# Reception robot for campus lobbies

## Who needs it and why
We run reception desks on several campuses and build our own equipment. When a desk is unstaffed, visitors wander. We want a wheeled companion robot that drives up to a visitor, greets them aloud and shows the way on a touch screen.

## Goals and targets
- Three robots a year.
- At most 400 mm wide and 450 mm deep over everything, head turned included, so that it passes between seats and queue barriers. Height 1,350 to 1,650 mm.
- Under 25 kg, for two people to lift into a van.
- Screen of at least 10 inches, its centre 1,000 to 1,250 mm up, for standing and seated visitors.
- A 20 N press anywhere on the screen doesn't tip it.
- Stays upright when tilted 10 degrees any way.
- Turns its face at least 50 degrees to either side.
- Drives at 0.5 m/s; takes 1:12 ramps and 5 mm sills. It needn't park on a ramp.
- Runs 5 hours on a charge and recharges within 12 hours.

## Safety
- Stops for people, furniture and stair edges, and when it touches something.
- A latching stop button within an adult's reach halts wheels and head.
- Staff can push a dead robot aside.

## Use and care
- Indoors, hard floors, wiped with a damp cloth.
- Battery and fuses are reachable without taking the body apart.
- Smooth, friendly shape with a glossy finish in the campus blue.

## Cost
A middle-priced product: cost matters, but it must look good in a lobby.

## Making it
We have a general workshop for metal, wood and plastics, with welding, printing and painting, and the usual outside suppliers of castings, mouldings, sheet work, textiles and electronics.

---

## A tall column on a short foot

The brief asks for a 1.5 m column on a foot under 400 mm wide, so tipping governs the layout. I plan for 18 kg, with the centre of mass an estimated 340 mm up and 40 mm behind the drive axle.

The screen leans back 31 degrees, so a 20 N press gives 17.1 N backward and 10.3 N down. The worst place is the window's top edge, 1,198 mm up and 172 mm ahead of the rear wheels: 17.1 × 1.198 − 10.3 × 0.172 = 18.8 N m. The weight resists with 18 × 9.81 × 0.126 = 22.2 N m.

| Choice | Option | What settles it |
|---|---|---|
| Rear support | One tail wheel, foot 400 × 450 mm | Nearest tipping edge still only about 118 mm from the centre of mass; loses |
| | Two swivel castors | Contact moves in to 105 mm behind the middle after reversing: 16.8 N m. The same hold needs a foot 31 mm longer; loses |
| | **Two omni wheels** | Contact stays 136 mm behind the middle; nearest side edge 134 mm away |
| Springing | Sprung drive wheels | 10 mm across a 280 mm track sways the head 50 mm; loses |
| | **Rigid tyres and rear wheels, sprung front castors** | No spring lifts or leans the column |
| Chassis plate | 3 mm steel | 4 kg lighter, so only about 17 N m against the press; loses |
| | **9.53 mm steel** | 5.8 kg, its underside 73 mm above the floor |
| Body | Glass fibre lay-up | Several moulds for three robots a year; loses |
| | Sheet metal on a frame | The skin curves both ways; loses |
| | **Printed storeys** | No tooling, and the skin is the frame |

The front castors rest on their droop stops, level with the other wheels, and rise 8 mm against springs. Two nylon skids hang 12 mm above the floor under the front rim and catch the column if it noses over.

## Four storeys that carry themselves

Skirt, waist, trunk and chest meet 362, 665 and 950 mm up. Each has a 3 mm wall and a 5 mm bottom flange, and the lower three a lip that centres the next. At the 362 mm seam, the weakest, the press gives 17.1 × 0.836 = 14.3 N m. Over 90 mm between front and rear screws that is 159 N, shared by two M4 screws preloaded to about 440 N each. They go into flanged heat-set inserts; the clamped piece bears on the flange, so preload doesn't pull the insert out.

| Pieces | Material | Process | What it asks of the shape |
|---|---|---|---|
| Skirt, waist, trunk, chest | PETG | Filament printed, painted | Lugs with 45 degree undersides; support under the chest's roof and the stop button's floor comes out through the chest's open foot |
| Head shell, head floor, hatch, service cover | PETG | Filament printed, painted | A flat face or an opening for removing support |
| Base, shelf, battery tray, cradle, sonar clamps | PETG | Filament printed | Flat undersides; clamps lie on their sides |
| Carriers, neck housing | PA12 | Sintered, seats bored | Bearing seats in line for boring |
| Wheels, rear forks, gear, pinion, skids | PA12 | Sintered | No support needed |
| Deck | Steel S235 | Laser cut, drilled, tapped, zinc plated | One flat plate |
| Axles | Stainless 303 | Turned, milled, drilled | Flange and journal from one bar |
| Neck | Aluminium 6061 | Turned, milled, tapped | Hollow for the loom |
| Posts | Aluminium 6061 | Sawn, tapped | Plain bar |
| Bezel, eye window; tablet pad | Acrylic; foam | Laser cut | Flat profiles |
| Controller, eye boards | FR4 | Etched, assembled | Keyed sockets |

## Wheels

- **Need:** a 1:12 ramp asks 18 × 9.81 × 0.083 × 0.05 / 2 = 0.37 N m a wheel, before rolling drag. A square 5 mm sill asks about 1.5 N m for a moment.
- **Motor and gearbox:** 1 N m rated. The driver's 4 A limit holds a jammed motor to 2.5 N m, the most its gearbox bears. The stop button shorts the motors past that limit: at full speed about 3.4 × 95.5 / 110 = 2.95 N m, so each short needs a resistor.
- **Coupling:** a 5 N m jaw type. The axle has its own bearings, so the gearbox carries torque only.
- **Bearings:** at rest a tyre carries 67 N, 8.5 mm outside the outer 608's middle. With 15 mm between bearings, the outer one sees 105 N, far below its static rating of about 1,370 N.
- **Axle:** 67 × 8.5 = 570 N mm on 8 mm diameter is 11 MPa.

## Head

The neck turns in two 6805 bearings. Getting a 1.1 kg head (estimated) to 60 degrees/s in 0.2 s takes under 0.1 N m. The servo, geared 32:24, gives 0.4 N m rated at the neck. At stall it gives 0.95 × 32/24 = 1.27 N m before losses. Travel is 60 degrees each way, with a peg and posts at 65. Two 3 W loudspeakers greet visitors; their loudness is to be tested.

## Seeing, touching, stopping

Ten sonars look forward, sideways and back. A contact strip rings the foot. Four laser sensors watch the floor near the corners: two 198 mm ahead of the tyres, two 92 mm behind the rear wheels. From 0.5 m/s, braking at 1.2 m/s² takes 104 mm, plus 10 mm for 20 ms of delay. Reversing is held to 0.3 m/s: 44 mm against 92 mm.

The stop button sits in a niche in the chest's back, 1,010 mm up, and faces straight up. On a panel tilted at 45 degrees its 15 N press would make the robot nod on to its castors, and a blow of about 50 N could topple it. Here the press goes down 2 mm ahead of the rear wheels' contact. Even at the mushroom's back edge, 18 mm behind that contact, tipping takes 22.2 / 0.018 = 1,230 N. A forward shove in the niche can still topple the robot over its skids, as one on the body can: a level one from about 176.6 × 0.13 / 1.035 = 22 N, one slanting down at 45 degrees from about 176.6 × 0.13 / (0.707 × (1.035 − 0.294)) = 44 N. The niche is 100 mm wide and leaves 62 mm above the mushroom's middle, for a flat hand about 30 mm thick. The button cuts the servo's supply and drops two relays; one of them shorts the motors. A release switch disconnects both motors, so that a dead robot rolls.

## Power, cables and service

A bought 12.8 V, 30 Ah lithium iron phosphate battery slides in through the rear hatch. The controller, motor driver and fuses sit on a shelf above it, reached through the service cover. Leads leave the base through four grommets; most of those to the upper storeys climb the back corners through eyes in the flanges. The chest's loom parts at an 18-way plug at its seam; the head's leads pass through the neck's 16 mm bore. Tablet, sonars, gearmotors, servo, castors and omni wheels are bought too.

## Order of assembly

Wheel units, forks, castors and posts go on the deck, and the deck on the base. Tray and shelf follow, then skirt, waist and trunk. The head, on its neck, slides into the chest's bearings before the chest goes on. Four chest screws are reached through the screen's opening and two from behind. Tablet, bezel, battery and covers come last.

## Check against the brief

| Target | Verdict |
|---|---|
| Three a year | No piece needs a mould; whether the printer takes about 344 × 351 mm, and who sinters the PA12, is to be asked |
| 400 × 450 mm, 1,350 to 1,650 high | Met: 352 wide, about 397 deep with the head turned, 1,500 high |
| Under 25 kg | 18 kg estimated; to be weighed, as printed walls may come out heavier |
| Screen | Met: 11 inches, centre at 1,124 mm |
| 20 N press | 18.8 against 22.2 N m by calculation, with an estimated centre of mass; to be tested. At the top edge the tyres need a friction of 0.8, and there is no holding brake, so it may slide or roll back |
| 10 degree tilt | About 20 degrees backward, the worst way, by calculation; to be tested |
| Face turns 50 degrees | Met: 60 |
| 0.5 m/s | Met on the level: at 95.5 rpm each motor still gives 3.4 × (1 − 95.5 / 110) = 0.45 N m, enough for a drag of a tenth of the weight |
| Ramp and sill | Torque suffices; a square sill needs a friction of about 0.5, to be tested |
| 5 hours | 384 Wh × 0.8 / 55 W = 5.6 h; to be tested |
| 12 hour charge | 30 Ah at 3 A is 10 h; to be tested |
| Stops for people, furniture, edges, touch | The tyres stop well short of an edge, the castors only 123 − 114 = 9 mm: the front spots must move ahead. Turning beside an edge and sonar coverage to be tested. After a touch at full speed it still rolls about 110 mm, which asks for a lower speed or a deeper, soft bumper; near anything a sonar sees the controller is to hold it to 0.1 m/s (not in the model yet), which leaves 0.1² / 2.4 + 0.1 × 0.02 = 0.006 m. The strip misses the chest, about 3 mm further forward, and the turned head, 42 mm further back: both need contact sensing |
| Stop button, pushing by hand | Button met on the level; missed on a ramp, where the robot creeps. A slanting blow of 44 N on the button could topple the robot: castors and skids must stand further forward, within the 450 − 397 = 53 mm left. That blow, the room for large hands, and the gearboxes' drag when the robot is pushed, to be tested |
| Battery and fuses | Met: four screws each |
| Indoor use, wiping | Painted body; to be tested |
| Appearance | Rounded body in blue paint; the campus's shade to be asked, and gloss over print layers to be shown on a sample |
| Middle price | Not costed; to be priced before release |

The narrow foot has its price. A level sideways push of about 19 N at the shoulder (176.6 × 0.134 / 1.25) tips the robot. The wheels must stand 24 mm further out on each side and the rear pair 32 mm further back, with low ballast up to 24 kg: 24 × 9.81 × 0.158 / 1.25 = 30 N, sideways or backward; forward, leaning over its pressed-up castors, it would still tip at 24 × 9.81 × 0.13 / 1.25 = 24 N, so castors and skids must stand 28 mm further forward for the same 30 N. A sill then asks about 2 N m. Rim, skirt, deck and floor sensors have to be laid out anew for that stance, with the rim closer to the wheels, as 352 + 48 = 400 mm leaves no tolerance, and the ballast sized once the robot has been weighed. An emergency stop, or braking down a ramp, can nose it on to the skids. There is no holding brake, so it creeps if left on a ramp. Each motor needs a spring-applied brake that holds 0.49 N m at the wheel (0.37 × 24 / 18), with a hand release for pushing. The motors' tails end 9 mm apart, so the brakes' place has to be worked out.

## Still too easy to push over

A firm push tips the robot, and on a ramp it creeps: both needs are missed. The wider and longer stance, the ballast, the holding brakes, the resistors for the motors' shorts, the front floor spots further ahead, the lower speed or softer bumper, and the contact sensing on chest and head are not in the model that follows. All of them hold up its release, and a push test must show whether 30 N is enough among children.

design.py (build123d, millimetres) builds the pieces and their assembly, and ends with product, the parts list, where each made piece names the folder of its shop programs. Its other words: bodies: what moves as one, the first standing still; joins: how the copies of a body hold; joints: a tree, each at 0 in the pose drawn; stops: copies that meet at the end of a range; couples: gears, screws, belts and cables; rolls: how it runs on the floor; springs: their two ends; cables: drawn only; order: each copy with the way it comes from, and how far; show: about six seconds of the product at work; along: threaded on before the wire is fixed; yearly: how many are made in a year; spec: the ratings, loads, sizes and flows of such a product; drives: what moves each axis. Part 1 of 3:

FILE: design.py
"""Campus reception robot: a printed, painted column on two drive wheels, two omni wheels behind and two sprung castors ahead
with a tablet in its chest and a head that turns. It faces -y; its left is +x."""

import math
from collections import namedtuple

from build123d import *


# ---------------------------------------------------------------- skin
WALL = 3
# height, half width, front, back, corner radius
BODY_ROWS = [
    (50, 172, -172, 171, 46),
    (150, 160, -135, 171, 53),
    (250, 144, -101, 171, 60),
    (350, 132, -77, 163, 64),
    (450, 128, -63, 141, 66),
    (550, 127, -60, 130, 66),
    (650, 128, -71, 137, 63),
    (750, 129, -93, 159, 58),
    (850, 132, -129, 171, 54),
    (950, 143, -177, 172, 52),
    (1050, 157, -229, 172, 50),
    (1150, 164, -270, 170, 46),
    (1250, 166, -290, 167, 42),
]
# the upright spine that fills the hollow of the back
SPINE_ROWS = [
    (280, 112, 20, 158, 52),
    (370, 116, 20, 166, 43),
    (460, 109, 20, 167, 38),
    (550, 107, 20, 167, 38),
    (640, 112, 20, 167, 38),
    (730, 118, 20, 167, 41),
    (820, 112, 20, 161, 52),
]
RIM_Z, SKIRT_Z, SHOULDER_Z = 28, BODY_ROWS[0][0], BODY_ROWS[-1][0]
RIM = (172, -172, 171, 46)  # half width, front, back, corner radius
STRIP, STRIP_Z, STRIP_GAP, STRIP_GAP_X, STRIP_WAY = (12, 4), 43, 2, 12, 5  # the black contact strip that faces the rim; its ends meet at the back
SHOULDER_R, SLOPE_EDGE_R = 18, 9
CORNER_FLATS = 5  # inside each corner of the three lower storeys
SEAM_GAP = 0.8
FOOT_LINE_Z, FOOT_LINE_DEPTH = 80, 0.4  # the fine line round the skirt's foot

# ---------------------------------------------------------------- joints between the sections
Joint = namedtuple("Joint", "z opening side_lugs end_lugs front_relief land", defaults=[0, 9])
WAIST_JOINT = Joint(362, (113, -57, 148, 48), [(100, 0), (100, 90)], [])
TRUNK_JOINT = Joint(665, (110, -55, 149, 46), [], [(56, -46), (56, 140)], land=5)  # a narrow land stays inside the spine's crease
CHEST_JOINT = Joint(950, (125, -159, 154, 36), [(116, -110), (116, -40)], [], 1.2)  # the chest seats on the tongues behind, so the lip stands back from its front
FOOT_JOINT = Joint(SKIRT_Z, (155, -153, 153, 18), [(162, -91), (162, 66)], [(30, -160), (30, 161)])
FLANGE_T, LIP_T, LIP_PLAY = 5, 2.4, 0.3
LUG_R, LUG_H = 8, 12
TONGUE_X, TONGUE, TONGUE_SCREW_Z = 78, (20, 12, 24), 14  # two tongues rise from the trunk, and the chest is screwed to them from behind
GUIDE_X, GUIDE_Y, GUIDE_D, GUIDE_MOUTH = 78, 122, 16, 9  # eyes on each top flange that hold the loom in the back corners, clear of the service opening
CHEST_SOCKET_AT, CHEST_SOCKET, CHEST_SOCKET_FLANGE, CHEST_SOCKET_HOLES = (108, 72), (28, 9), (46, 12, 2.5), (38, 0)  # where the loom parts at the chest's seam

# ---------------------------------------------------------------- sonars (HC-SR04)
SONAR_PITCH, SONAR_CAN_D, SONAR_CAN_L, SONAR_HOLE_D = 26, 16, 12, 16.5
SONAR_BOARD, SONAR_PLUG = (45, 20, 1.6), (0, 7.5, -8.6)
FRONT_SONARS = [(-102, 237), (-59, 484), (-109, 809)]  # y of the cans' faces, height
SIDE_SONARS = [(147, 58, 214), (134, 12, 892)]  # x of the cans' faces, y, height
BACK_SONARS = [(165, 385), (165, 809)]  # y of the cans' faces, height
SONAR_BLOCK, CLAMP_PITCH, CLAMP_T, CLAMP_GAP = (66, 24), 56, 3, 0.3

# ---------------------------------------------------------------- skids under the front rim
SKID_X, SKID_Y, SKID_D, SKID_TIP_D, SKID_H = 64, -160, 22, 14, 16

# ---------------------------------------------------------------- floor sensors
# One lies inside each corner of the base and looks out under the contact strip, at a spot ahead of that corner's wheel and outboard of the tyres.
FLOOR_SPOT, FLOOR_YAW, FLOOR_DIP, FLOOR_RANGE, BEAM_D, BEAM_TUNNEL = (155, 228), 46, 22, 135, 7, 36
FLOOR_SENSOR, SENSOR_NUT, SENSOR_LUG, SENSOR_LUG_AT = (12, 30), (18, 6), (24, 5), 12  # M12 barrel, its nuts, and the lug between them

# ---------------------------------------------------------------- screen
SCREEN_TILT, SCREEN_Y, SCREEN_Z = 31, -80, 1124
BEZEL, WINDOW = (292, 250, 3), (222, 172)
BEZEL_SCREWS, SCREEN_SONAR_V = (272, 232), 121
TABLET, TABLET_PLAY = (250, 190, 8), 0.5
PAD_W, PAD_T, PAD_GAP = 10, 5, 3.5  # soft foam, squeezed by 30%
CRADLE_SCREWS, EAR_DEPTH, EAR_T, PLUG_NOTCH = (272, 120), 7, 4, 40

# ---------------------------------------------------------------- head
NECK_Y, NECK_D, HEAD_Z = 80, 56, 1302
# from here on about the neck's axis and the head's underside
HEAD_W, HEAD_H, HEAD_FRONT, HEAD_HEEL = 244, 198, -123, 148
HEAD_SLOPE, HEAD_EDGE_R, HEAD_CROWN_R = 43, 42, 76
EYE_SLOT, EYE_T, EYE_Z, EYE_X = (142, 30), 2, 114, 42
SPOT_D, SPOT_Z = 23, 65
PRESENCE_BOARD, PRESENCE_HOLES, LENS_FLANGE = (33, 24), 28.5, 4  # HC-SR501
GRILLE_START, GRILLE_PITCH, GRILLE_SHIFT, GRILLE_D, GRILLE = (-76, 126), 8, 7, 3, (4, 6)
MIC_AT, MIC_PORT_D = (-62, 91), 9
SPEAKER_AT, SPEAKER_D, SPEAKER_L, MIC_D, MIC_L = (-36, 102), 40, 19, 9.7, 6.5
FLOOR_Y, FLOOR_SIZE, FLOOR_T, FLOOR_LEDGE, FLOOR_SCREWS = -15, (156, 128), 4, 5, (136, 108)
EYE_BOARD, EYE_BOARD_Y, EYE_SCREW_PITCH, EYE_PLUG_X, EYE_PLUG_Y = (34, 40), -63, 26, 5, -13
AMPLIFIER, AMPLIFIER_AT = (44, 20), (0, -39)
VENT_Y, VENT_D = -35, 7  # in the head's underside, just ahead of the neck

# ---------------------------------------------------------------- neck drive
PAN_RANGE, PAN_STOP = 60, 65
MODULE, GEAR_TEETH, PINION_TEETH, BACKLASH, GEAR_W = 1.5, 32, 24, 0.4, 10
NECK_BEARING = (25, 37, 7)  # 6805
JOURNAL_PLAY = 0.03  # the neck slides through both bearings by hand, with the head on it
HOUSING_Z, HOUSING_H, HOUSING_D, HOUSING_FLANGE, HOUSING_SCREWS = 1238, 35, 48, 7, (72, 44)
JOURNAL_L, NECK_STEP, NECK_BORE, NECK_POCKET, NECK_PILOT = 63, (28.5, 3), 16, (30, 45), (36, 3)
NECK_PCD, NECK_ANGLES, NECK_THREAD, NECK_FLAT, NECK_FLAT_L = 46, (45, 135, 235, 305), 9, 11.5, 26
RING_DROP, RING_GROOVE = 59.5, (23.9, 1.3)  # groove for DIN 471 25
GEAR_DROP, SET_DROP, PEG, STOP_POST = 59, 43, (10, 29), (12, 28)
SERVO, SERVO_AXIS, SERVO_HOLES, SERVO_TAB = (40.5, 20, 37), 10, (49, 10), (55, 2.5)  # standard servo
SERVO_DROP, SERVO_TAB_RISE, HORN, HORN_PCD = 42, 7.5, (20, 3, 7), 14
SERVO_SLEEVE, SERVO_LEAD_RISE = (4, 7, 4), 28  # strain relief of its lead

# ---------------------------------------------------------------- running gear
# The robot stands on its tyres and rear wheels, all fast to the deck, so that no spring lifts it. Its centre of mass lies 40 behind the axle: the tyres carry three quarters.
# It holds 20 N on the screen with all four down, stands on a slope of 5 degrees, and stays upright when it is tilted 10 degrees.
AXLE_Y, AXLE_Z, TYRE_D, TYRE_W, WHEEL_X, WHEEL_D = -30, 50, 100, 22, 129, 84
MOTOR_X, MOTOR_OFFSET, MOTOR_PCD, MOTOR_PLATE, MOTOR_RECESS = 76, -7, 31, 5, 2  # 37D gearmotor
GEARBOX, MOTOR_CAN, MOTOR_BOSS, MOTOR_SHAFT = (37, 26.5), (34.5, 45), (12, 6), (6, 22)
COUPLING_X, COUPLING, COUPLING_SET = 86, (20, 25), 5
WHEEL_BEARING, BEARING_X, NOSE_X = (8, 22, 7), 113, 135  # 608
AXLE_X, AXLE_FLAT, AXLE_FLAT_L, END_FLOAT, CLIP_GROOVE = 100, 3.5, 10, 0.3, (6, 0.8)  # groove for DIN 6799 6
AXLE_COLLAR, AXLE_FLANGE, AXLE_PILOT, WHEEL_PCD = (12, 2), (28, 6), (8, 4), 20  # the motor screws and their driver pass beside the flange
CARRIER_Y, CARRIER_END, CARRIER_SCREWS_X, CARRIER_SCREWS = (-43, 29), 122, 104, (22, 58)
# The rear wheels are omni wheels: they have no trail, and meet the floor at the same place whichever way the robot last drove.
REAR_X, REAR_Y, OMNI_D, OMNI_W, OMNI_SLEEVE = 120, 136, 60, 26, (6.1, 10, 28)
ROLLERS, ROLLER_D, ROLLER_L = 5, 12, 22  # in each of two rows
FORK_W, FORK_Y, FORK_EYE, FORK_PLAY, FORK_SCREWS_Y, FORK_SCREWS, WHEEL_ROOM = 40, (-28, 12), 11, 0.2, -8, (26, 26), 2
# The castors rest on their droop stops, level with the other wheels, and carry nothing until the floor rises or the column noses.
# Each wheel then rises 8 on a trailing link, from 10 N to 26 N; an 8 mm mat asks all of that, and the foot of a 1:12 slope 6.3.
CASTOR_X, CASTOR_Y, CASTOR_D, CASTOR_TRAIL, CASTOR_H, CASTOR_RISE = 120, -123, 50, 18, 73, 8
CASTOR_PLATE, CASTOR_HOLES, CASTOR_POCKET, CASTOR_NOTCH = (50, 2), 38, 91, 82
LINK_PIVOT_Y, LINK_W, LINK_LEDGE, LEDGE_Z = -13, 25, (47, 10, 3), 32
SPRING_X, SPRING_Y, SPRING_D, SPRING_WIRE, SPRING_L = 19, 6, 8, 1, 27  # two in each castor: 11 active coils, 30 long when free, 2.7 N/mm

# ---------------------------------------------------------------- deck, battery and electrics
DECK, DECK_T, DECK_R = (304, 300), 9.53, 16
DECK_Z = CASTOR_H
DECK_TOP = DECK_Z + DECK_T
DECK_SCREWS, TRAY_SCREWS = [(52, -76), (143, 63), (15, -141), (15, 141)], [(72, -102), (48, 97)]
DECK_BLOCK, TROUGHS = 23, [(76, -122, -63), (230, 6, 98), (72, 90, 122)]  # width, front, back
DECK_WINDOW, DECK_WINDOW_Y, DECK_NOTCH = (110, 56), 20, (125, 48)
GROMMETS, GROMMET = [(37, -114), (98, 84)], (13, 17, 21, 2)  # bore, hole, rim and the rim's thickness
BATTERY, BATTERY_Y, BATTERY_GLAND, HEADROOM = (166, 175, 125), -3, (-50, 105), 3  # its lead leaves the back; the shelf is the roof of its bay
BATTERY_SOCKET_AT, BATTERY_SOCKET, BATTERY_SOCKET_FLANGE, BATTERY_SOCKET_HOLES = (62, 133), (16, 8.6), (34, 16), (25, 0)  # XT60
TRAY_T, TRAY_H, TRAY_RAIL, STRAP, STRAP_Z, STRAP_LOOP_Y = 6, 44, 22, (20, 1.2), 30, 66
POSTS, POST_D, POST_L, POST_THREAD, SHELF_T, STANDOFF = [(116, -82), (116, 84)], 12, TRAY_T + BATTERY[2] + HEADROOM, 9, 4, 6
SHELF, SHELF_RIM, SHELF_EAR = (104, -68, 124, 8), 4, 23
BOARD_T = 1.6
CONTROLLER, CONTROLLER_AT, CONTROLLER_HOLES = (140, 90), (-28, 74), (130, 80)
DRIVER, DRIVER_AT, DRIVER_HOLES = (85, 62), (-48, -28), (79, 56)
CONVERTER, CONVERTER_AT, CONVERTER_HOLES = (60, 30), (60, -46), (54, 24)
RELAY, RELAY_AT, RELAY_HOLES = (70, 40), (60, 0), (64, 34)
BRAKE, BRAKE_AT, BRAKE_HOLES = (50, 39), (0, -118), (44, 33)  # on the tray, ahead of the battery
FUSE, MAIN_FUSE_AT, BRANCH_FUSE_AT, FUSE_HOLES = (22, 60), (84, 84), (58, 84), (0, 52)
HATCH, HATCH_Z, HATCH_Y, HATCH_SCREWS = (186, 226), 176, 167, [(60, 72), (60, 280)]
DOORWAY, DOORWAY_Z = (172, 192), 176
PANEL, PANEL_Y, PANEL_Z, SWITCH_X = (100, 26), 160, 312, 32  # main switch on the left, release switch on the right, charge socket between
COVER, COVER_Y, COVER_Z, COVER_SCREWS, COVER_OPENING = (132, 190), 164, 500, (90, 170), (116, 150)
# The stop button faces straight up in a niche, so that a blow on it goes down between the wheels. The niche keeps clear of the neck gear's way in.
STOP_Y, STOP_Z, STOP_PANEL, NICHE, NICHE_HEAD, NICHE_H = 134, 1010, 5, (100, 110, 20), 23, 64  # the height is that of its front wall
LAYER_RIDGE = 0.05  # the marks of layers and support stand so far proud on the niche's floor
# sockets of the controller: x, y on the board
SOCKETS = {
    "sonar 2": (-51, 37), "sonar 3": (-34, 37), "sonar 6": (-17, 37), "sonar 7": (0, 37), "rear right floor": (18, 37), "rear left floor": (33, 37),
    "sonar 1": (-51, -37), "driver": (-31, -37), "right encoder": (-11, -37), "left encoder": (3, -37),
    "front right floor": (18, -37), "front left floor": (33, -37), "battery": (47, -37),
    "sonar 4": (-58, 22), "sonar 5": (-58, -22), "chest": (59, 15), "supply": (60, -13), "coil": (60, -26),
    "sonar 9": (-38, -24), "sonar 10": (-21, -24), "strip": (48, 37),
}
PICO_USB = (-68, 0)

# ---------------------------------------------------------------- worked out
UP, DOWN, FRONT, BACK, LEFT = Vector(0, 0, 1), Vector(0, 0, -1), Vector(0, -1, 0), Vector(0, 1, 0), Vector(1, 0, 0)
SIDES = (1, -1)
ON_BASE = (Align.CENTER, Align.CENTER, Align.MIN)
HANGING = (Align.CENTER, Align.CENTER, Align.MAX)
SCREEN = Plane((0, SCREEN_Y, SCREEN_Z), x_dir=LEFT, z_dir=FRONT.rotate(Axis.X, -SCREEN_TILT))
HEAD = Pos(0, NECK_Y, HEAD_Z)
HOUSING = Pos(0, NECK_Y, HOUSING_Z)
GEAR_CENTRES = MODULE * (GEAR_TEETH + PINION_TEETH) / 2
SERVO_PLACE = HOUSING * Pos(0, GEAR_CENTRES, -SERVO_DROP)
SERVO_MID = SERVO[0] / 2 - SERVO_AXIS
NECK_L = HEAD_Z - HOUSING_Z
UNITS = [Pos(0, AXLE_Y, AXLE_Z), Pos(0, AXLE_Y, AXLE_Z) * Rot(0, 180, 0)]  # the right wheel unit is the left one turned over
FLANGE_X = NOSE_X + AXLE_COLLAR[1]
HUB_X = FLANGE_X + AXLE_FLANGE[1]
CARRIER_H = 2 * (DECK_Z - AXLE_Z)
FORK_H = DECK_Z - OMNI_D / 2
LINK_PIVOT = Vector(0, LINK_PIVOT_Y, CASTOR_D / 2 + CASTOR_RISE)
LINK_SWING = math.degrees(math.atan(CASTOR_RISE / (CASTOR_TRAIL - LINK_PIVOT_Y)))
SHELF_Z = DECK_TOP + POST_L
BOARD_Z = SHELF_Z + SHELF_T + STANDOFF
BATTERY_Z = DECK_TOP + TRAY_T
BRAKE_Z = DECK_TOP + WALL + STANDOFF
CASTORS = [Pos(s * CASTOR_X, CASTOR_Y, 0) for s in SIDES]
REAR_WHEELS = [Pos(s * REAR_X, REAR_Y, OMNI_D / 2) for s in SIDES]
MOTOR_HOLES = [(MOTOR_OFFSET + MOTOR_PCD / 2 * math.cos(math.radians(a)), MOTOR_PCD / 2 * math.sin(math.radians(a))) for a in (90, 150, 210, 270)]
NECK_HOLES = [(NECK_PCD / 2 * math.cos(math.radians(a)), NECK_PCD / 2 * math.sin(math.radians(a))) for a in NECK_ANGLES]
WHEEL_HOLES = [(WHEEL_PCD / 2 * a, WHEEL_PCD / 2 * b) for a, b in ((1, 0), (0, 1), (-1, 0), (0, -1))]


def both(points):
    """Points of the left side, each followed by its twin on the right."""
    return [(s * x, y) for x, y in points for s in SIDES]


def corners(size, centre=(0, 0)):
    return sorted({(centre[0] + a * size[0] / 2, centre[1] + b * size[1] / 2) for a in SIDES for b in SIDES})


def facing(point, way):
    """A place whose z points along way; on an upright wall its y points up."""
    across = LEFT if abs(Vector(way).Z) > 0.99 else UP.cross(Vector(way))
    return Plane(point, x_dir=across, z_dir=way).location


def level(points, z, way=UP):
    return [facing((x, y, z), way) for x, y in points]


def lugs_of(joint):
    """Each lug of a joint with the way to its wall."""
    return [((x, y), Vector(math.copysign(1, x), 0)) for x, y in both(joint.side_lugs)] + [((x, y), Vector(0, math.copysign(1, y))) for x, y in both(joint.end_lugs)]


def screws_of(joint, way=UP):
    return level([at for at, _ in lugs_of(joint)], joint.z, way)


def floor_sensor_at(side, end):
    """The lens of a floor sensor; z runs back along its barrel."""
    beam = (BACK * end).rotate(Axis.X, -end * FLOOR_DIP).rotate(Axis.Z, -side * end * FLOOR_YAW)
    return facing(Vector(side * FLOOR_SPOT[0], end * FLOOR_SPOT[1]) - beam * FLOOR_RANGE, -beam)


# Each sonar stands on the front of its board. They count 1 to 3 up the front, 4 to 7 up the sides, 8 over the screen, 9 and 10 up the back.
SONARS = [facing((0, y + SONAR_CAN_L, z), FRONT) for y, z in FRONT_SONARS]
SONARS += [facing((s * (x - SONAR_CAN_L), y, z), LEFT * s) for x, y, z in SIDE_SONARS for s in SIDES]
SONARS += [SCREEN.location * Pos(0, SCREEN_SONAR_V, -SONAR_CAN_L)]
SONARS += [facing((0, y - SONAR_CAN_L, z), BACK) for y, z in BACK_SONARS]
SONARS_IN = {"skirt": (0, 3, 4), "waist": (1, 8), "trunk": (2, 5, 6, 9), "chest": (7,)}
CLAMPS = [at * Pos(0, 0, -SONAR_BOARD[2]) * Rot(0, 180, 0) for at in SONARS]
FLOOR_SENSORS = [floor_sensor_at(s, e) for e in (-1, 1) for s in SIDES]
STOP_BUTTON = facing((0, STOP_Y, STOP_Z), UP)
SWITCH, JACK, RELEASE = (facing((x, PANEL_Y, PANEL_Z), BACK) for x in (SWITCH_X, 0, -SWITCH_X))
CARRIER_HOLES = corners(CARRIER_SCREWS, (CARRIER_SCREWS_X, MOTOR_OFFSET))
FORK_SEATS = level(corners(FORK_SCREWS, (0, FORK_SCREWS_Y)), FORK_H)
CHEST_SOCKET_PLACE = Location((*CHEST_SOCKET_AT, CHEST_JOINT.z), 90)
SHELF_HOLES = [hole for pattern in ((CONTROLLER_HOLES, CONTROLLER_AT), (DRIVER_HOLES, DRIVER_AT), (CONVERTER_HOLES, CONVERTER_AT), (RELAY_HOLES, RELAY_AT),
                                    (FUSE_HOLES, MAIN_FUSE_AT), (FUSE_HOLES, BRANCH_FUSE_AT), (BATTERY_SOCKET_HOLES, BATTERY_SOCKET_AT)) for hole in corners(*pattern)]
EYE_BOARDS = [facing((s * EYE_X, EYE_BOARD_Y, EYE_Z), FRONT) for s in SIDES]
EYE_SCREWS = [at * Pos(s * EYE_SCREW_PITCH / 2, 0) for at in EYE_BOARDS for s in SIDES]
AMPLIFIER_HOLES = corners((AMPLIFIER[0] - 6, 0), AMPLIFIER_AT)
POST_ENDS = [Pos(0, 0, POST_L), facing((0, 0, 0), DOWN)]
PRESENCE = facing((0, HEAD_FRONT + WALL, SPOT_Z), FRONT)
PRESENCE_SEATS = [PRESENCE * at for at in level(corners((PRESENCE_HOLES, 0)), -LENS_FLANGE, DOWN)]
SERVO_SCREWS = level(corners(SERVO_HOLES, (SERVO_MID, GEAR_CENTRES)), SERVO_TAB_RISE + SERVO_TAB[1] - SERVO_DROP, DOWN)

# Fixings: where the thread begins (z toward the head), the screw, what it clamps, the insert that takes it, and its washer.
# The thread lock is a nylon patch: a liquid one would crack the PETG. No locked screw bears on PETG with its bare head: a captive washer lies between.
# Screws that carry load or pass a wide hole go into flanged inserts, set flush: the clamped piece bears on the flange, so that the preload doesn't pull the insert.
# They take 0.15 N m (M3), 0.35 N m (M4) and 0.5 N m (M5) over the patch's drag: 250, 440 and 500 N, which press the PETG with under 15 MPa at flange and washer.
WASHERS = {"Washer M4": (4.3, 12, 1), "Washer M5": (5.3, 15, 1.2), "Neck washer": (4.3, 9, 0.8)}
Fixing = namedtuple("Fixing", "places screw grip insert washer", defaults=[None])
FIXINGS = {
    "deck": Fixing(level(both(DECK_SCREWS), DECK_Z), "Cap screw M4x16, thread lock", DECK_T, "Flanged insert M4"),
    "skid": Fixing(level(both([(SKID_X, SKID_Y)]), RIM_Z, DOWN), "Cap screw M5x16, thread lock", 9, "Flanged insert M5"),
    "tray": Fixing(level(both(TRAY_SCREWS), DECK_TOP), "Button screw M4x10", WALL, None),
    "brake": Fixing(level(corners(BRAKE_HOLES, BRAKE_AT), BRAKE_Z), "Cap screw M3x6", BOARD_T, "Insert M3"),
    "carrier": Fixing(level([(s * x, AXLE_Y + y) for s in SIDES for x, y in CARRIER_HOLES], DECK_Z), "Cap screw M4x16, thread lock", DECK_T, "Flanged insert M4"),
    "fork": Fixing([wheel * at for wheel in REAR_WHEELS for at in FORK_SEATS], "Cap screw M4x16, thread lock", DECK_T, "Flanged insert M4"),
    "castor": Fixing([c * at for c in CASTORS for at in level(corners((CASTOR_HOLES, CASTOR_HOLES)), DECK_Z, DOWN)], "Cap screw M5x8, thread lock", CASTOR_PLATE[1], None),
    "motor": Fixing([u * facing((MOTOR_X, y, z), LEFT) for u in UNITS for y, z in MOTOR_HOLES], "Cap screw M3x8, thread lock", MOTOR_PLATE, None),
    "wheel": Fixing([u * facing((HUB_X, y, z), LEFT) for u in UNITS for y, z in WHEEL_HOLES], "Cap screw M4x10, thread lock", 4, None),
    "post": Fixing(level(both(POSTS), DECK_TOP, DOWN), "Cap screw M4x16, thread lock", DECK_T, None),
    "shelf": Fixing(level(both(POSTS), SHELF_Z), "Cap screw M4x12, thread lock", SHELF_T, None, "Washer M4"),
    "boards": Fixing(level(SHELF_HOLES, BOARD_Z), "Cap screw M3x6", BOARD_T, "Insert M3"),
    "skirt": Fixing(screws_of(FOOT_JOINT, DOWN), "Cap screw M5x16, thread lock", 8, "Flanged insert M5", "Washer M5"),
    "waist": Fixing(screws_of(WAIST_JOINT), "Cap screw M4x12, thread lock", FLANGE_T, "Flanged insert M4", "Washer M4"),
    "trunk": Fixing(screws_of(TRUNK_JOINT), "Cap screw M4x12, thread lock", FLANGE_T, "Flanged insert M4", "Washer M4"),
    "chest": Fixing(screws_of(CHEST_JOINT), "Cap screw M4x12, thread lock", FLANGE_T, "Flanged insert M4", "Washer M4"),
    "tongue": Fixing([facing((s * TONGUE_X, CHEST_JOINT.opening[2], CHEST_JOINT.z + TONGUE_SCREW_Z), BACK) for s in SIDES], "Cap screw M4x12, thread lock", FLANGE_T, "Flanged insert M4", "Washer M4"),
    "chest socket": Fixing([CHEST_SOCKET_PLACE * at for at in level(corners(CHEST_SOCKET_HOLES), 0)], "Tapping screw", CHEST_SOCKET_FLANGE[2], None),
    "hatch": Fixing([facing((x, HATCH_Y, z), BACK) for x, z in both(HATCH_SCREWS)], "Button screw M4x10", WALL, "Flanged insert M4"),
    "cover": Fixing([facing((x, COVER_Y, z), BACK) for x, z in corners(COVER_SCREWS, (0, COVER_Z))], "Button screw M3x8", WALL, "Flanged insert M3"),
    "sonar": Fixing([at * Pos(s * CLAMP_PITCH / 2, 0) for at in CLAMPS for s in SIDES], "Tapping screw", CLAMP_T, None),
    "cradle": Fixing([SCREEN.location * at for at in level(corners(CRADLE_SCREWS), -EAR_DEPTH)], "Button screw M4x10", EAR_T, "Flanged insert M4"),
    "bezel": Fixing([SCREEN.location * at for at in level(corners(BEZEL_SCREWS), 0)], "Button screw M3x8", BEZEL[2], "Flanged insert M3"),
    "housing": Fixing([HOUSING * at for at in level(corners(HOUSING_SCREWS), 0, DOWN)], "Cap screw M4x12, thread lock", HOUSING_FLANGE, "Flanged insert M4"),
    "servo": Fixing([HOUSING * at for at in SERVO_SCREWS], "Tapping screw", SERVO_TAB[1], None),
    "pinion": Fixing([SERVO_PLACE * at for at in level(corners((HORN_PCD, 0)), -HORN[2], DOWN)], "Cap screw M3x8, thread lock", 5, None),
    "gear": Fixing([HOUSING * facing((0, -21, -SET_DROP), FRONT)], "Set screw M4x10, thread lock", NECK_FLAT + 10 - 21, "Insert M4"),
    "neck": Fixing([HEAD * at for at in level(NECK_HOLES, 0)], "Cap screw M4x12, thread lock", FLOOR_T, None, "Neck washer"),
    "head": Fixing([HEAD * at for at in level(corners(FLOOR_SCREWS, (0, FLOOR_Y)), FLOOR_T, DOWN)], "Button screw M3x8", FLOOR_T, "Flanged insert M3"),
    "presence": Fixing([HEAD * at for at in PRESENCE_SEATS], "Small tapping screw", BOARD_T, None),
    "eyes": Fixing([HEAD * at for at in EYE_SCREWS], "Cap screw M3x6", BOARD_T, "Insert M3"),
    "amplifier": Fixing([HEAD * at for at in level(AMPLIFIER_HOLES, FLOOR_T + STANDOFF)], "Cap screw M3x6", BOARD_T, "Insert M3"),
}
INSERT_HOLE = {3: (4, 6.5), 4: (5, 8.5)}  # plain heat-set inserts: diameter, depth
FLANGED = {3: (4, 5, 6.4, 0.8), 4: (5.6, 7, 8, 0.8), 5: (6.4, 8, 9, 1)}  # flanged heat-set inserts: diameter, length, and the flange's diameter and thickness
CLEAR = {3: 3.4, 4: 4.5, 5: 5.5, 6: 6.6}
WIDE = {3: 4, 4: 5, 5: 6}  # where the screws lie far apart in a print
TAPPING_HOLE = (2.3, 8)
SOCKET_MOUTH, PLUG_GRIP = SHELF_T + STANDOFF, 10  # how far a panel socket stands off its seat, and a plug out of it
SEAT_GRIP = 0.06  # interference of a bearing in nylon


# ================================================================ features that many pieces share
def drill(places, d, depth):
    """Holes that run from each place against its z."""
    with Locations(*places):
        Cylinder(d / 2, depth, align=HANGING, mode=Mode.SUBTRACT)


def drill_out(places, d, length):
    """Holes that run from each place along its z."""
    with Locations(*places):
        Cylinder(d / 2, length, align=ON_BASE, mode=Mode.SUBTRACT)


def flanged_holes(places, size):
    """Holes for flanged inserts, with the flange's recess."""
    d, length, flange, thick = FLANGED[size]
    drill(places, d, length + 1.5)
    drill(places, flange, thick)


def outline(size, grow=0.0):
    """The rounded four-sided section (half width, front, back, radius), grown all round."""
    half, front, back, radius = size
    with BuildSketch() as sketch:
        with Locations((0, (front + back) / 2)):
            RectangleRounded(2 * (half + grow), back - front + 2 * grow, radius + grow)
    return sketch.sketch


def turned(profile, axis=Axis.Z):
    """A round body from (radius, place along the axis) corners."""
    with BuildPart() as body:
        with BuildSketch(Plane.XZ if axis == Axis.Z else Plane.YX):
            Polygon(*profile, align=None)
        revolve(axis=axis)
    return body.part


def seated(part, z, turn=0):
    """A section of the body with its origin on its own underside."""
    with BuildPart() as own:
        with Locations(Location((0, 0, -z), turn)):
            add(part)
    return own.part


def size_at(rows, z):
    """The section at a height, on smooth curves through the evenly spaced rows."""
    step = rows[1][0] - rows[0][0]
    ends = [[2 * a - b for a, b in zip(*pair)] for pair in (rows[:2], rows[:-3:-1])]
    k = min(max(int((z - rows[0][0]) // step), 0), len(rows) - 2)
    t = (z - rows[k][0]) / step
    return [b + t / 2 * (c - a + t * (2 * a - 5 * b + 4 * c - d + t * (3 * (b - c) + d - a))) for a, b, c, d in zip(*[ends[0], *rows, ends[1]][k:k + 4])][1:]


def lining(size):
    """The section inside the wall, with flats in its corners"""
    half, front, back, radius = size
    centres = [(half - radius, back - radius), (radius - half, back - radius), (radius - half, front + radius), (half - radius, front + radius)]
    with BuildSketch() as sketch:
        Polygon(*[Vector(centre) + (LEFT * (radius - WALL)).rotate(Axis.Z, 90 * (quarter + k / CORNER_FLATS))
                  for quarter, centre in enumerate(centres) for k in range(CORNER_FLATS + 1)], align=None)
    return sketch.sketch


def lofted(rows, low, high, section=outline):
    with BuildPart() as body:
        for k in range(5):
            z = low + (high - low) * k / 4
            with BuildSketch(Plane.XY.offset(z)):
                add(section(size_at(rows, z)))
        loft()
    return body.part


def column(low, high, section=outline):
    """Body and spine between two heights as one solid: the skin, or with the lining the room inside it."""
    with BuildPart() as body:
        add(lofted(BODY_ROWS, low, high, section))
        add(lofted(SPINE_ROWS, max(low, SPINE_ROWS[0][0]), min(high, SPINE_ROWS[-1][0]), section))
    return body.part


def lug_tabs(joint, reach, grow=0.0):
    """The screw lugs of a joint in plan, each running so far toward its wall."""
    with BuildSketch() as tabs:
        for at, way in lugs_of(joint):
            with Locations(Location(at, math.degrees(math.atan2(way.Y, way.X)))):
                Circle(LUG_R + grow)
                Rectangle(reach, 2 * (LUG_R + grow), align=(Align.MIN, Align.CENTER))
    return tabs.sketch


def guide_tabs(reach):
    with BuildSketch() as tabs:
        with Locations(*both([(GUIDE_X, GUIDE_Y - GUIDE_D / 2 - WALL)])):
            Rectangle(GUIDE_D + 2 * WALL, reach, align=(Align.CENTER, Align.MIN))
    return tabs.sketch


def corbels(joint):
    """Lugs and loom guides under a top flange; their undersides slope at 45 degrees to print."""
    with BuildPart() as blocks:
        tabs = lug_tabs(joint, 40).faces()
        for at, way in lugs_of(joint):
            tab = tabs.sort_by_distance(Vector(at))[0].moved(Pos(0, 0, joint.z - LUG_H))
            extrude(tab, LUG_H, dir=UP)
            extrude(tab, 50, dir=(way + DOWN).normalized())
        for tab in guide_tabs(60).faces():
            guide = tab.moved(Pos(0, 0, joint.z - FLANGE_T))
            extrude(guide, FLANGE_T, dir=UP)
            extrude(guide, 90, dir=(BACK + DOWN).normalized())
    return blocks.part


def sonar_block(at):
    """The seat of one sonar on the inside of a wall."""
    width, height = SONAR_BLOCK
    back, reach = -SONAR_BOARD[2], 32
    with BuildPart() as block:
        with BuildSketch(Plane.YZ):
            Polygon((height / 2, back), (height / 2, reach), (-height / 2 - reach + back, reach), (-height / 2, back), align=None)
        extrude(amount=width / 2, both=True)
    return block.part.moved(at)


def sonar_holes(section):
    """Board pocket, can holes and screw holes of each sonar in a section."""
    for k in SONARS_IN[section]:
        with Locations(SONARS[k]):
            Box(SONAR_BOARD[0] + 0.6, SONAR_BLOCK[1] + 4, SONAR_BOARD[2] + 1, align=HANGING, mode=Mode.SUBTRACT)
        drill_out([SONARS[k] * Pos(s * SONAR_PITCH / 2, 0) for s in SIDES], SONAR_HOLE_D, 30)
        drill(FIXINGS["sonar"].places[2 * k:2 * k + 2], *TAPPING_HOLE)


def foot_opening(joint):
    """Opens the bottom flange and leaves its lugs standing."""
    with BuildPart() as opening:
        with BuildSketch(Plane.XY.offset(joint.z - 1)):
            add(outline(joint.opening))
            if joint is not FOOT_JOINT:  # the skirt's lugs lie within its flange
                add(lug_tabs(joint, 20), mode=Mode.SUBTRACT)
        extrude(amount=FLANGE_T + 1)
    add(opening.part, mode=Mode.SUBTRACT)


def section_shell(name, low, high, pads=()):
    """One storey of the column: wall, bottom flange, sonar seats, and the top flange with its land, lip and inserts."""
    throat, (half, front, back, radius) = -LIP_PLAY - LIP_T, high.opening
    lip = (half, front + high.front_relief, back, radius)
    with BuildPart() as room:
        for z, grow in ((low.z + FLANGE_T, 150), (high.z - 150 - WALL + throat, 150), (high.z - WALL, throat), (high.z + 1, throat)):
            with BuildSketch(Plane.XY.offset(z)):
                add(outline(lip, grow))
        loft(ruled=True)
        add(column(low.z, high.z, lining), mode=Mode.INTERSECT)
        add([corbels(high), *(sonar_block(SONARS[k]) for k in SONARS_IN[name]), *pads], mode=Mode.SUBTRACT)
    with BuildPart() as shell:
        add(column(low.z, high.z - SEAM_GAP))
        add(room.part, mode=Mode.SUBTRACT)
        foot_opening(low)
        with BuildSketch(Plane.XY.offset(high.z - SEAM_GAP)):
            add(outline(high.opening, high.land))
            add(outline(lip, throat), mode=Mode.SUBTRACT)
            add(lug_tabs(high, 14))
        extrude(amount=SEAM_GAP)
        with BuildSketch(Plane.XY.offset(high.z)):
            add(outline(lip, -LIP_PLAY))
            add(outline(lip, throat), mode=Mode.SUBTRACT)
            add(lug_tabs(high, 20, 1), mode=Mode.SUBTRACT)
        extrude(amount=FLANGE_T)
        with BuildSketch(Plane.XY.offset(high.z)):
            with Locations(*both([(GUIDE_X, GUIDE_Y)])):
                Circle(GUIDE_D / 2)
                Rectangle(GUIDE_MOUTH, GUIDE_D, align=(Align.CENTER, Align.MAX))
        extrude(amount=-30, mode=Mode.SUBTRACT)
        flanged_holes(screws_of(high), 4)
        sonar_holes(name)
    return shell.part


def hatch_outline(grow=0.0):
    with BuildSketch() as sketch:
        with Locations((0, HATCH_Z)):
            RectangleRounded(HATCH[0] + 2 * grow, HATCH[1] + 2 * grow, 24 + grow)
    return sketch.sketch


def back_wall(y):
    """An upright plane across the robot; extruding from it runs backward."""
    return Plane((0, y, 0), x_dir=-LEFT, z_dir=BACK)


# ================================================================ body
def make_skirt():
    with BuildPart() as pads:
        with BuildSketch(back_wall(HATCH_Y - 10)):  # hatch frame
            add(hatch_outline(4))
            with Locations((0, SKIRT_Z)):
                Rectangle(HATCH[0] + 8, HATCH_Z - SKIRT_Z, align=(Align.CENTER, Align.MIN))
        extrude(amount=20)
        with BuildSketch(back_wall(PANEL_Y - 2)):  # switch panel
            with Locations((0, PANEL_Z - 3)):
                Rectangle(PANEL[0] + 2 * WALL, PANEL[1] + 4 * WALL)
        extrude(amount=20)
        with BuildSketch(Plane.XY.offset(SKIRT_Z)):
            add(lug_tabs(FOOT_JOINT, 20, -1.5))
        extrude(amount=LUG_H)
    with BuildPart() as skirt:
        add(section_shell("skirt", FOOT_JOINT, WAIST_JOINT, [pads.part]))
        with BuildSketch(back_wall(HATCH_Y)):
            add(hatch_outline(0.5))
        extrude(amount=10, mode=Mode.SUBTRACT)
        with BuildSketch(back_wall(HATCH_Y)):
            with Locations((0, DOORWAY_Z)):
                RectangleRounded(*DOORWAY, 4)
        extrude(amount=-12, mode=Mode.SUBTRACT)
        with BuildSketch(back_wall(PANEL_Y)):
            with Locations((0, PANEL_Z)):
                RectangleRounded(*PANEL, 5)
        extrude(amount=15, mode=Mode.SUBTRACT)
        with Locations(SWITCH, RELEASE):
            Box(19.2, 13, 10, mode=Mode.SUBTRACT)  # KCD1 rocker cut-out
        drill([JACK], 8.2, 5)
        with BuildSketch(Plane.XY.offset(SKIRT_Z)):  # room in the flange for the rear wheels, and for the castors as they rise
            with Locations(*both([(CASTOR_X, CASTOR_Y)])):
                Circle(CASTOR_NOTCH / 2)
            with Locations(*both([(REAR_X, REAR_Y)])):
                RectangleRounded(OMNI_W + 2 * WHEEL_ROOM, OMNI_D - 8, 4)
        extrude(amount=FLANGE_T + 0.5, mode=Mode.SUBTRACT)
        with BuildSketch(Plane.XY.offset(FOOT_LINE_Z)):
            add(outline(size_at(BODY_ROWS, FOOT_LINE_Z), WALL))
            add(outline(size_at(BODY_ROWS, FOOT_LINE_Z + SEAM_GAP), -FOOT_LINE_DEPTH), mode=Mode.SUBTRACT)
        extrude(amount=SEAM_GAP, mode=Mode.SUBTRACT)
        flanged_holes(FIXINGS["hatch"].places, 4)
        flanged_holes(FIXINGS["skirt"].places, 5)
    return seated(skirt.part, SKIRT_Z)


def cover_outline(grow=0.0):
    with BuildSketch() as sketch:
        with Locations((0, COVER_Z)):
            RectangleRounded(COVER[0] + 2 * grow, COVER[1] + 2 * grow, 12 + grow)
    return sketch.sketch


def make_waist():
    with BuildPart() as frame:
        with BuildSketch(back_wall(COVER_Y - 8)):  # frame of the service cover
            add(cover_outline(4))
        extrude(amount=20)
    with BuildPart() as waist:
        add(section_shell("waist", WAIST_JOINT, TRUNK_JOINT, [frame.part]))
        drill_out(FIXINGS["waist"].places, WIDE[4], FLANGE_T)
        with BuildSketch(back_wall(COVER_Y)):
            add(cover_outline(0.5))
        extrude(amount=10, mode=Mode.SUBTRACT)
        with BuildSketch(back_wall(COVER_Y)):
            with Locations((0, COVER_Z)):
                RectangleRounded(*COVER_OPENING, 8)
        extrude(amount=-10, mode=Mode.SUBTRACT)
        flanged_holes(FIXINGS["cover"].places, 3)
    return seated(waist.part, WAIST_JOINT.z)


def make_service_cover():
    """Lets a hand down to the boards, plugs and fuses on the shelf"""
    with BuildPart() as cover:
        with BuildSketch():
            with Locations((0, -COVER_Z)):
                add(cover_outline())
        extrude(amount=WALL)
        drill_out(level(corners(COVER_SCREWS), 0), WIDE[3], WALL)
    return cover.part


def make_trunk():
    top, back, (width, depth, height) = CHEST_JOINT.z, CHEST_JOINT.opening[2], TONGUE
    edge, reach = CHEST_SOCKET_AT[0] - CHEST_SOCKET_FLANGE[1] / 2 - 2, 45
    with BuildPart() as bracket:  # carries the chest's socket
        with BuildSketch(Plane.XZ.offset(-CHEST_SOCKET_AT[1])):
            Polygon((edge, top), (edge, top - FLANGE_T), (edge + reach, top - FLANGE_T - reach), (edge + reach, top), align=None)
        extrude(amount=CHEST_SOCKET_FLANGE[0] / 2 + 1, both=True)
    with BuildPart() as trunk:
        add(section_shell("trunk", TRUNK_JOINT, CHEST_JOINT, [bracket.part]))
        drill_out(FIXINGS["trunk"].places, WIDE[4], FLANGE_T)
        for side in SIDES:  # tongues
            with BuildSketch(Plane.YZ.offset(side * TONGUE_X)):
                Polygon((back - depth, top - WALL), (back, top - WALL), (back, top + height - 2), (back - 2, top + height), (back - depth, top + height), align=None)
            extrude(amount=width / 2, both=True)
        flanged_holes(FIXINGS["tongue"].places, 4)
        with BuildSketch(Plane.XY.offset(top - SEAM_GAP)):
            with Locations((edge, CHEST_SOCKET_AT[1])):
                Rectangle(CHEST_JOINT.opening[0] - edge, CHEST_SOCKET_FLANGE[0] + 2, align=(Align.MIN, Align.CENTER))
        extrude(amount=SEAM_GAP)
        with Locations(CHEST_SOCKET_PLACE * Pos(0, -CHEST_SOCKET[1] / 2 - 1)):  # open toward the middle, so that the loom is laid in with its socket on
            Box(CHEST_SOCKET[0] + 0.6, 2 * CHEST_SOCKET[1], 25, align=(Align.CENTER, Align.MIN, Align.MAX), mode=Mode.SUBTRACT)
        drill(FIXINGS["chest socket"].places, *TAPPING_HOLE)
    return seated(trunk.part, TRUNK_JOINT.z)


def chest_body(inset, low):
    """The top of the column, cut by the screen's slope, with rounded shoulders."""
    with BuildPart() as body:
        add(lofted(BODY_ROWS, CHEST_JOINT.z - 30, SHOULDER_Z - inset, lambda size: outline(size, -inset)))
        fillet(body.faces().sort_by(Axis.Z)[-1].edges(), SHOULDER_R - inset)
        split(bisect_by=SCREEN.offset(-inset), keep=Keep.BOTTOM)
        fillet(body.faces().filter_by(SCREEN)[0].edges(), SLOPE_EDGE_R - inset)
        split(bisect_by=Plane.XY.offset(low), keep=Keep.TOP)
    return body.part


def cradle_outline(grow=0.0):
    with BuildSketch() as sketch:
        RectangleRounded(TABLET[0] + 2 * (TABLET_PLAY + grow), TABLET[1] + 2 * (TABLET_PLAY + grow), 8 + grow)
    return sketch.sketch


def cradle_ears(grow=0.0):
    with BuildSketch() as sketch:
        with GridLocations(0, CRADLE_SCREWS[1], 1, 2):
            SlotCenterToCenter(CRADLE_SCREWS[0], 12 + 2 * grow)
    return sketch.sketch


def niche_room(grow=0.0, floor=0.0):
    """The hand's room over the stop button; its roof rises to the back at 45 degrees, to print"""
    width, length, radius = NICHE
    with BuildPart() as room:
        with BuildSketch(Plane(STOP_BUTTON).offset(-floor)):
            with Locations((0, length / 2 - NICHE_HEAD)):
                RectangleRounded(width + 2 * grow, length + 2 * grow, radius + grow)
        extrude(amount=NICHE_H + length)
        split(bisect_by=Plane((0, STOP_Y - NICHE_HEAD, STOP_Z + NICHE_H), x_dir=LEFT, z_dir=UP.rotate(Axis.X, 45)).offset(grow), keep=Keep.BOTTOM)
    return room.part


def make_chest():
    with BuildPart() as room:
        add(chest_body(WALL, CHEST_JOINT.z + FLANGE_T))
        with BuildSketch(SCREEN):  # rim round the tablet's opening
            add(cradle_outline(WALL + 6))
            with Locations(*corners(BEZEL_SCREWS)):
                Circle(6)
        extrude(amount=-9, mode=Mode.SUBTRACT)
        with BuildSketch(SCREEN):
            add(cradle_ears(WALL))
        extrude(amount=-EAR_DEPTH - 10, mode=Mode.SUBTRACT)
        with Locations(SONARS[7] * Pos(0, 0, -SONAR_BOARD[2])):
            Box(*SONAR_BLOCK, SONAR_CAN_L + 1, align=ON_BASE, mode=Mode.SUBTRACT)
        with BuildSketch(Plane(HOUSING)):  # beam from the slope to the back, which carries the neck housing
            Rectangle(HOUSING_SCREWS[0] + 16, 200)
        extrude(amount=SHOULDER_Z - HOUSING_Z, mode=Mode.SUBTRACT)
        with Locations(*[(s * TONGUE_X, CHEST_JOINT.opening[2], CHEST_JOINT.z) for s in SIDES]):  # bosses that meet the trunk's tongues
            Box(TONGUE[0], 20, TONGUE[2], align=(Align.CENTER, Align.MIN, Align.MIN), mode=Mode.SUBTRACT)
        add(niche_room(WALL, STOP_PANEL), mode=Mode.SUBTRACT)  # walls of the stop button's niche
    with BuildPart() as chest:
        add(chest_body(0, CHEST_JOINT.z))
        add(room.part, mode=Mode.SUBTRACT)
        foot_opening(CHEST_JOINT)
        drill_out(FIXINGS["chest"].places, WIDE[4], FLANGE_T)
        with BuildSketch(SCREEN):
            add(cradle_outline(WALL + 0.5))
            RectangleRounded(BEZEL[0] - 8, PLUG_NOTCH, 4)
        extrude(amount=-EAR_DEPTH - 11, mode=Mode.SUBTRACT)
        with BuildSketch(SCREEN):
            add(cradle_ears(0.5))
        extrude(amount=-EAR_DEPTH, mode=Mode.SUBTRACT)
        flanged_holes(FIXINGS["cradle"].places + FIXINGS["housing"].places, 4)
        flanged_holes(FIXINGS["bezel"].places, 3)
        sonar_holes("chest")
        drill_out([HOUSING], NECK_D + 2, 20)
        drill_out(FIXINGS["tongue"].places, WIDE[4], FLANGE_T)
        drill_out([at * Pos(0, 0, FLANGE_T) for at in FIXINGS["tongue"].places], WASHERS["Washer M4"][1] + 1, 20)
        add(niche_room(), mode=Mode.SUBTRACT)  # niche and hole for a 22 mm stop button
        drill([STOP_BUTTON], 22.5, STOP_PANEL)
    return seated(chest.part, CHEST_JOINT.z, 90)  # its depth lies along the long side of the printer's bed


def make_hatch():
    """The battery's door, cut from the skirt's skin"""
    with BuildPart() as hatch:
        with BuildSketch(back_wall(HATCH_Y)):
            add(hatch_outline())
            with Locations((0, HATCH_Z + 60), (0, HATCH_Z - 60)):
                with GridLocations(12, 0, 9, 1):
                    SlotOverall(40, 4, rotation=90, mode=Mode.SUBTRACT)
        extrude(amount=10)
        add(lofted(BODY_ROWS, SKIRT_Z, WAIST_JOINT.z - SEAM_GAP), mode=Mode.INTERSECT)
        drill_out(FIXINGS["hatch"].places, WIDE[4], 10)
        drill_out([at * Pos(0, 0, WALL) for at in FIXINGS["hatch"].places], 9, 10)
    return seated(hatch.part, SKIRT_Z)


def make_sonar_clamp():
    """A bridge that stands on the ends of a sonar's board; its ears keep clear of the seat and spring a little"""
    with BuildPart() as clamp:
        with BuildSketch():
            SlotCenterToCenter(CLAMP_PITCH, 8)
        extrude(amount=2 * CLAMP_T)
        Box(SONAR_BOARD[0] - 5, 10, CLAMP_T, align=ON_BASE, mode=Mode.SUBTRACT)
        with GridLocations(CLAMP_PITCH + 2, 0, 2, 1):
            with Locations((0, 0, CLAMP_T)):
                Box(9, 10, CLAMP_T, align=ON_BASE, mode=Mode.SUBTRACT)
            Box(CLAMP_PITCH + 2 - SONAR_BOARD[0], 10, CLAMP_GAP, align=ON_BASE, mode=Mode.SUBTRACT)
        drill_out(level(corners((CLAMP_PITCH, 0)), 0), CLEAR[3], CLAMP_T)
    return clamp.part


# ================================================================ screen
def make_bezel():
    with BuildPart() as bezel:
        with BuildSketch():
            RectangleRounded(*BEZEL[:2], 3)
            RectangleRounded(*WINDOW, 2, mode=Mode.SUBTRACT)
            with Locations(*corners((SONAR_PITCH, 0), (0, SCREEN_SONAR_V))):
                Circle(SONAR_HOLE_D / 2, mode=Mode.SUBTRACT)
            with Locations(*corners(BEZEL_SCREWS)):
                Circle(WIDE[3] / 2, mode=Mode.SUBTRACT)
        extrude(amount=BEZEL[2])
    return bezel.part


def make_cradle():
    """The tray in which the tablet lies, about the slope's face"""
    seat = TABLET[2] + PAD_GAP
    with BuildPart() as cradle:
        with BuildSketch(Plane.XY.offset(EAR_T - EAR_DEPTH)):
            add(cradle_outline(WALL))
        extrude(amount=EAR_DEPTH - EAR_T - seat - WALL)
        with BuildSketch(Plane.XY.offset(-EAR_DEPTH)):
            add(cradle_ears())
        extrude(amount=EAR_T)
        with BuildSketch():
            add(cradle_outline())
        extrude(amount=-seat, mode=Mode.SUBTRACT)
        with BuildSketch():
            with GridLocations(TABLET[0] / 2 - 14, TABLET[1] / 2 - 14, 2, 2):
                RectangleRounded(TABLET[0] / 2 - 26, TABLET[1] / 2 - 26, 8)
            with Locations((TABLET[0] / 2, 0)):
                Rectangle(10, PLUG_NOTCH)
        extrude(amount=-seat - WALL, mode=Mode.SUBTRACT)
        drill(level(corners(CRADLE_SCREWS), 0), WIDE[4], EAR_DEPTH)
    return cradle.part

def make_tablet_pad():
    """Foam frame that presses the tablet against the bezel"""
    with BuildPart() as pad:
        with BuildSketch():
            RectangleRounded(*TABLET[:2], 8)
            RectangleRounded(TABLET[0] - 2 * PAD_W, TABLET[1] - 2 * PAD_W, 3, mode=Mode.SUBTRACT)
        extrude(amount=PAD_T)
    return pad.part


# ================================================================ head
def head_body(inset):
    """A wedge with a crowned top, rounded all over."""
    with BuildPart() as body:
        with BuildSketch(Plane.XZ.offset(-HEAD_FRONT - HEAD_EDGE_R)) as face:
            with Locations((0, HEAD_H / 2)):
                Rectangle(HEAD_W - 2 * HEAD_EDGE_R, HEAD_H - 2 * HEAD_EDGE_R)
            fillet(face.vertices().group_by(Axis.Y)[-1], HEAD_CROWN_R - HEAD_EDGE_R)
        extrude(amount=HEAD_FRONT - HEAD_HEEL)
        split(bisect_by=Plane((0, HEAD_HEEL, 0), x_dir=LEFT, z_dir=BACK.rotate(Axis.X, HEAD_SLOPE)).offset(-HEAD_EDGE_R), keep=Keep.BOTTOM)
        offset(amount=HEAD_EDGE_R - inset, kind=Kind.ARC)
    return body.part


def floor_outline(grow=0.0):
    with BuildSketch() as sketch:
        with Locations((0, FLOOR_Y)):
            RectangleRounded(FLOOR_SIZE[0] + 2 * grow, FLOOR_SIZE[1] + 2 * grow, 10 + grow)
    return sketch.sketch


def ear(side, at):
    """A place inside the head's flat side, facing out."""
    return facing((side * (HEAD_W / 2 - WALL), *at), LEFT * side)


def make_head_shell():
    face = Plane(facing((0, HEAD_FRONT, EYE_Z), FRONT))
    baffle = FLOOR_Y - FLOOR_SIZE[1] / 2 + FLOOR_LEDGE - HEAD_FRONT - 1
    grille = [(GRILLE_START[0] + GRILLE_PITCH * i + GRILLE_SHIFT * k, GRILLE_START[1] - GRILLE_PITCH * k) for i in range(GRILLE[0]) for k in range(GRILLE[1])]
    with BuildPart() as room:
        add(head_body(WALL))
        with BuildSketch():  # frame round the floor
            add(floor_outline(WALL + 1))
        extrude(amount=LUG_H, mode=Mode.SUBTRACT)
        with BuildSketch(face):  # light baffle
            SlotOverall(EYE_SLOT[0] + 8, EYE_SLOT[1] + 8)
        extrude(amount=-baffle, mode=Mode.SUBTRACT)
        drill([ear(side, MIC_AT) for side in SIDES], MIC_D + 5, MIC_L - 1.5)  # sockets of the microphones
    with BuildPart() as shell:
        add(head_body(0))
        add(room.part, mode=Mode.SUBTRACT)
        with BuildSketch():
            add(floor_outline(LIP_PLAY))
        extrude(amount=FLOOR_T, mode=Mode.SUBTRACT)
        with BuildSketch():
            add(floor_outline(-FLOOR_LEDGE))
            with Locations(*corners((FLOOR_SCREWS[0] + 8, FLOOR_SCREWS[1] + 8), (0, FLOOR_Y))):
                RectangleRounded(20, 20, 6, mode=Mode.SUBTRACT)
        extrude(amount=LUG_H, mode=Mode.SUBTRACT)
        flanged_holes([HEAD.inverse() * at for at in FIXINGS["head"].places], 3)
        with BuildSketch(face):
            SlotOverall(EYE_SLOT[0] + 0.4, EYE_SLOT[1] + 0.4)
        extrude(amount=-EYE_T, mode=Mode.SUBTRACT)
        with BuildSketch(face):
            SlotOverall(EYE_SLOT[0] - 4, EYE_SLOT[1] - 4)
            Rectangle(WALL, EYE_SLOT[1], mode=Mode.SUBTRACT)
        extrude(amount=-baffle, mode=Mode.SUBTRACT)
        drill_out([PRESENCE], SPOT_D + 0.4, WALL)
        with Locations(*PRESENCE_SEATS):  # bosses of the presence sensor
            Box(4.8, 8, LENS_FLANGE, align=HANGING)
        drill(PRESENCE_SEATS, 1.7, LENS_FLANGE + 1.6)
        for side in SIDES:
            drill([ear(side, at) * Pos(0, 0, WALL) for at in grille], GRILLE_D, 2 * WALL)
            drill([ear(side, MIC_AT)], MIC_D + 0.3, MIC_L)
            drill_out([ear(side, MIC_AT)], MIC_PORT_D, WALL)
    return shell.part


def make_head_floor():
    """Closes the head from below, and carries the eye boards and the amplifier."""
    stand_y, stand_w = EYE_BOARD_Y + 4, 2 * EYE_X + EYE_SCREW_PITCH + 10
    with BuildPart() as floor:
        with BuildSketch():
            add(floor_outline())
        extrude(amount=FLOOR_T)
        with BuildSketch(Plane.XZ.offset(-stand_y)):  # stand of the eye boards
            Polygon((-40, FLOOR_T), (40, FLOOR_T), (stand_w / 2, EYE_Z - 30), (stand_w / 2, EYE_Z + 6), (-stand_w / 2, EYE_Z + 6), (-stand_w / 2, EYE_Z - 30), align=None)
            with Locations((0, EYE_Z / 2)):
                SlotOverall(64, 36, rotation=90, mode=Mode.SUBTRACT)
            with Locations(*corners((2 * EYE_X, 0), (0, EYE_Z + EYE_PLUG_Y - 2))):
                RectangleRounded(28, 16, 3, mode=Mode.SUBTRACT)
        extrude(amount=-4)
        for side in SIDES:
            with BuildSketch(Plane.YZ.offset(side * 32)):
                Polygon((stand_y + 4, FLOOR_T), (stand_y + 24, FLOOR_T), (stand_y + 4, EYE_Z - 34), align=None)
            extrude(amount=1.5, both=True)
        with Locations(*EYE_SCREWS):
            Cylinder(4, 6, align=HANGING)
        drill(EYE_SCREWS, *INSERT_HOLE[3])
        with Locations(*level(AMPLIFIER_HOLES, FLOOR_T)):
            Cylinder(4, STANDOFF, align=ON_BASE)
        drill(level(AMPLIFIER_HOLES, FLOOR_T + STANDOFF), *INSERT_HOLE[3])
        drill_out([Pos()], NECK_PILOT[0] + LIP_PLAY, FLOOR_T)
        drill_out([Pos(0, VENT_Y)], VENT_D, FLOOR_T)
        drill_out(level(NECK_HOLES, 0), CLEAR[4], FLOOR_T)
        drill_out(level(corners(FLOOR_SCREWS, (0, FLOOR_Y)), 0), WIDE[3], FLOOR_T)
    return floor.part


def make_eye_window():
    with BuildPart() as window:
        with BuildSketch():
            SlotOverall(*EYE_SLOT)
        extrude(amount=EYE_T)
    return window.part


def bare_board(size, holes):
    with BuildPart() as board:
        with BuildSketch():
            RectangleRounded(*size, 3)
            with Locations(*holes):
                Circle(1.6, mode=Mode.SUBTRACT)
        extrude(amount=BOARD_T)
    return board.part


def make_eye_board():
    return bare_board(EYE_BOARD, corners((EYE_SCREW_PITCH, 0)))


def make_controller():
    return bare_board(CONTROLLER, corners(CONTROLLER_HOLES))


# ================================================================ neck
def make_neck():
    """Hollow spindle, about the top face of its upper bearing."""
    journal, step, rise, outer = (NECK_BEARING[0] - JOURNAL_PLAY) / 2, NECK_STEP[0] / 2, NECK_STEP[1], NECK_D / 2
    pilot, top, pocket, bore = NECK_PILOT[0] / 2, NECK_L + NECK_PILOT[1], NECK_POCKET[0] / 2, NECK_BORE / 2
    with BuildPart() as neck:
        add(turned([(bore + 1, -JOURNAL_L), (journal - 1, -JOURNAL_L), (journal, 1 - JOURNAL_L), (journal, 0), (step, 0), (step, rise), (outer - 0.5, rise), (outer, rise + 0.5),
                    (outer, NECK_L - 0.5), (outer - 0.5, NECK_L), (pilot, NECK_L), (pilot, top - 0.5), (pilot - 0.5, top), (pocket + 0.5, top), (pocket, top - 0.5),
                    (pocket, top - NECK_POCKET[1]), (bore, top - NECK_POCKET[1] - pocket + bore), (bore, 1 - JOURNAL_L)]))
        add(make_ring(RING_GROOVE[0], NECK_D, RING_GROOVE[1], -RING_DROP - RING_GROOVE[1]), mode=Mode.SUBTRACT)
        with Locations((0, -NECK_FLAT, -JOURNAL_L)):  # flat for the gear's set screw
            Box(20, 5, NECK_FLAT_L, align=(Align.CENTER, Align.MAX, Align.MIN), mode=Mode.SUBTRACT)
        drill(level(NECK_HOLES, NECK_L), 4, NECK_THREAD)
        drill(level(NECK_HOLES, NECK_L), 3.3, NECK_THREAD + 2.9)
    return neck.part
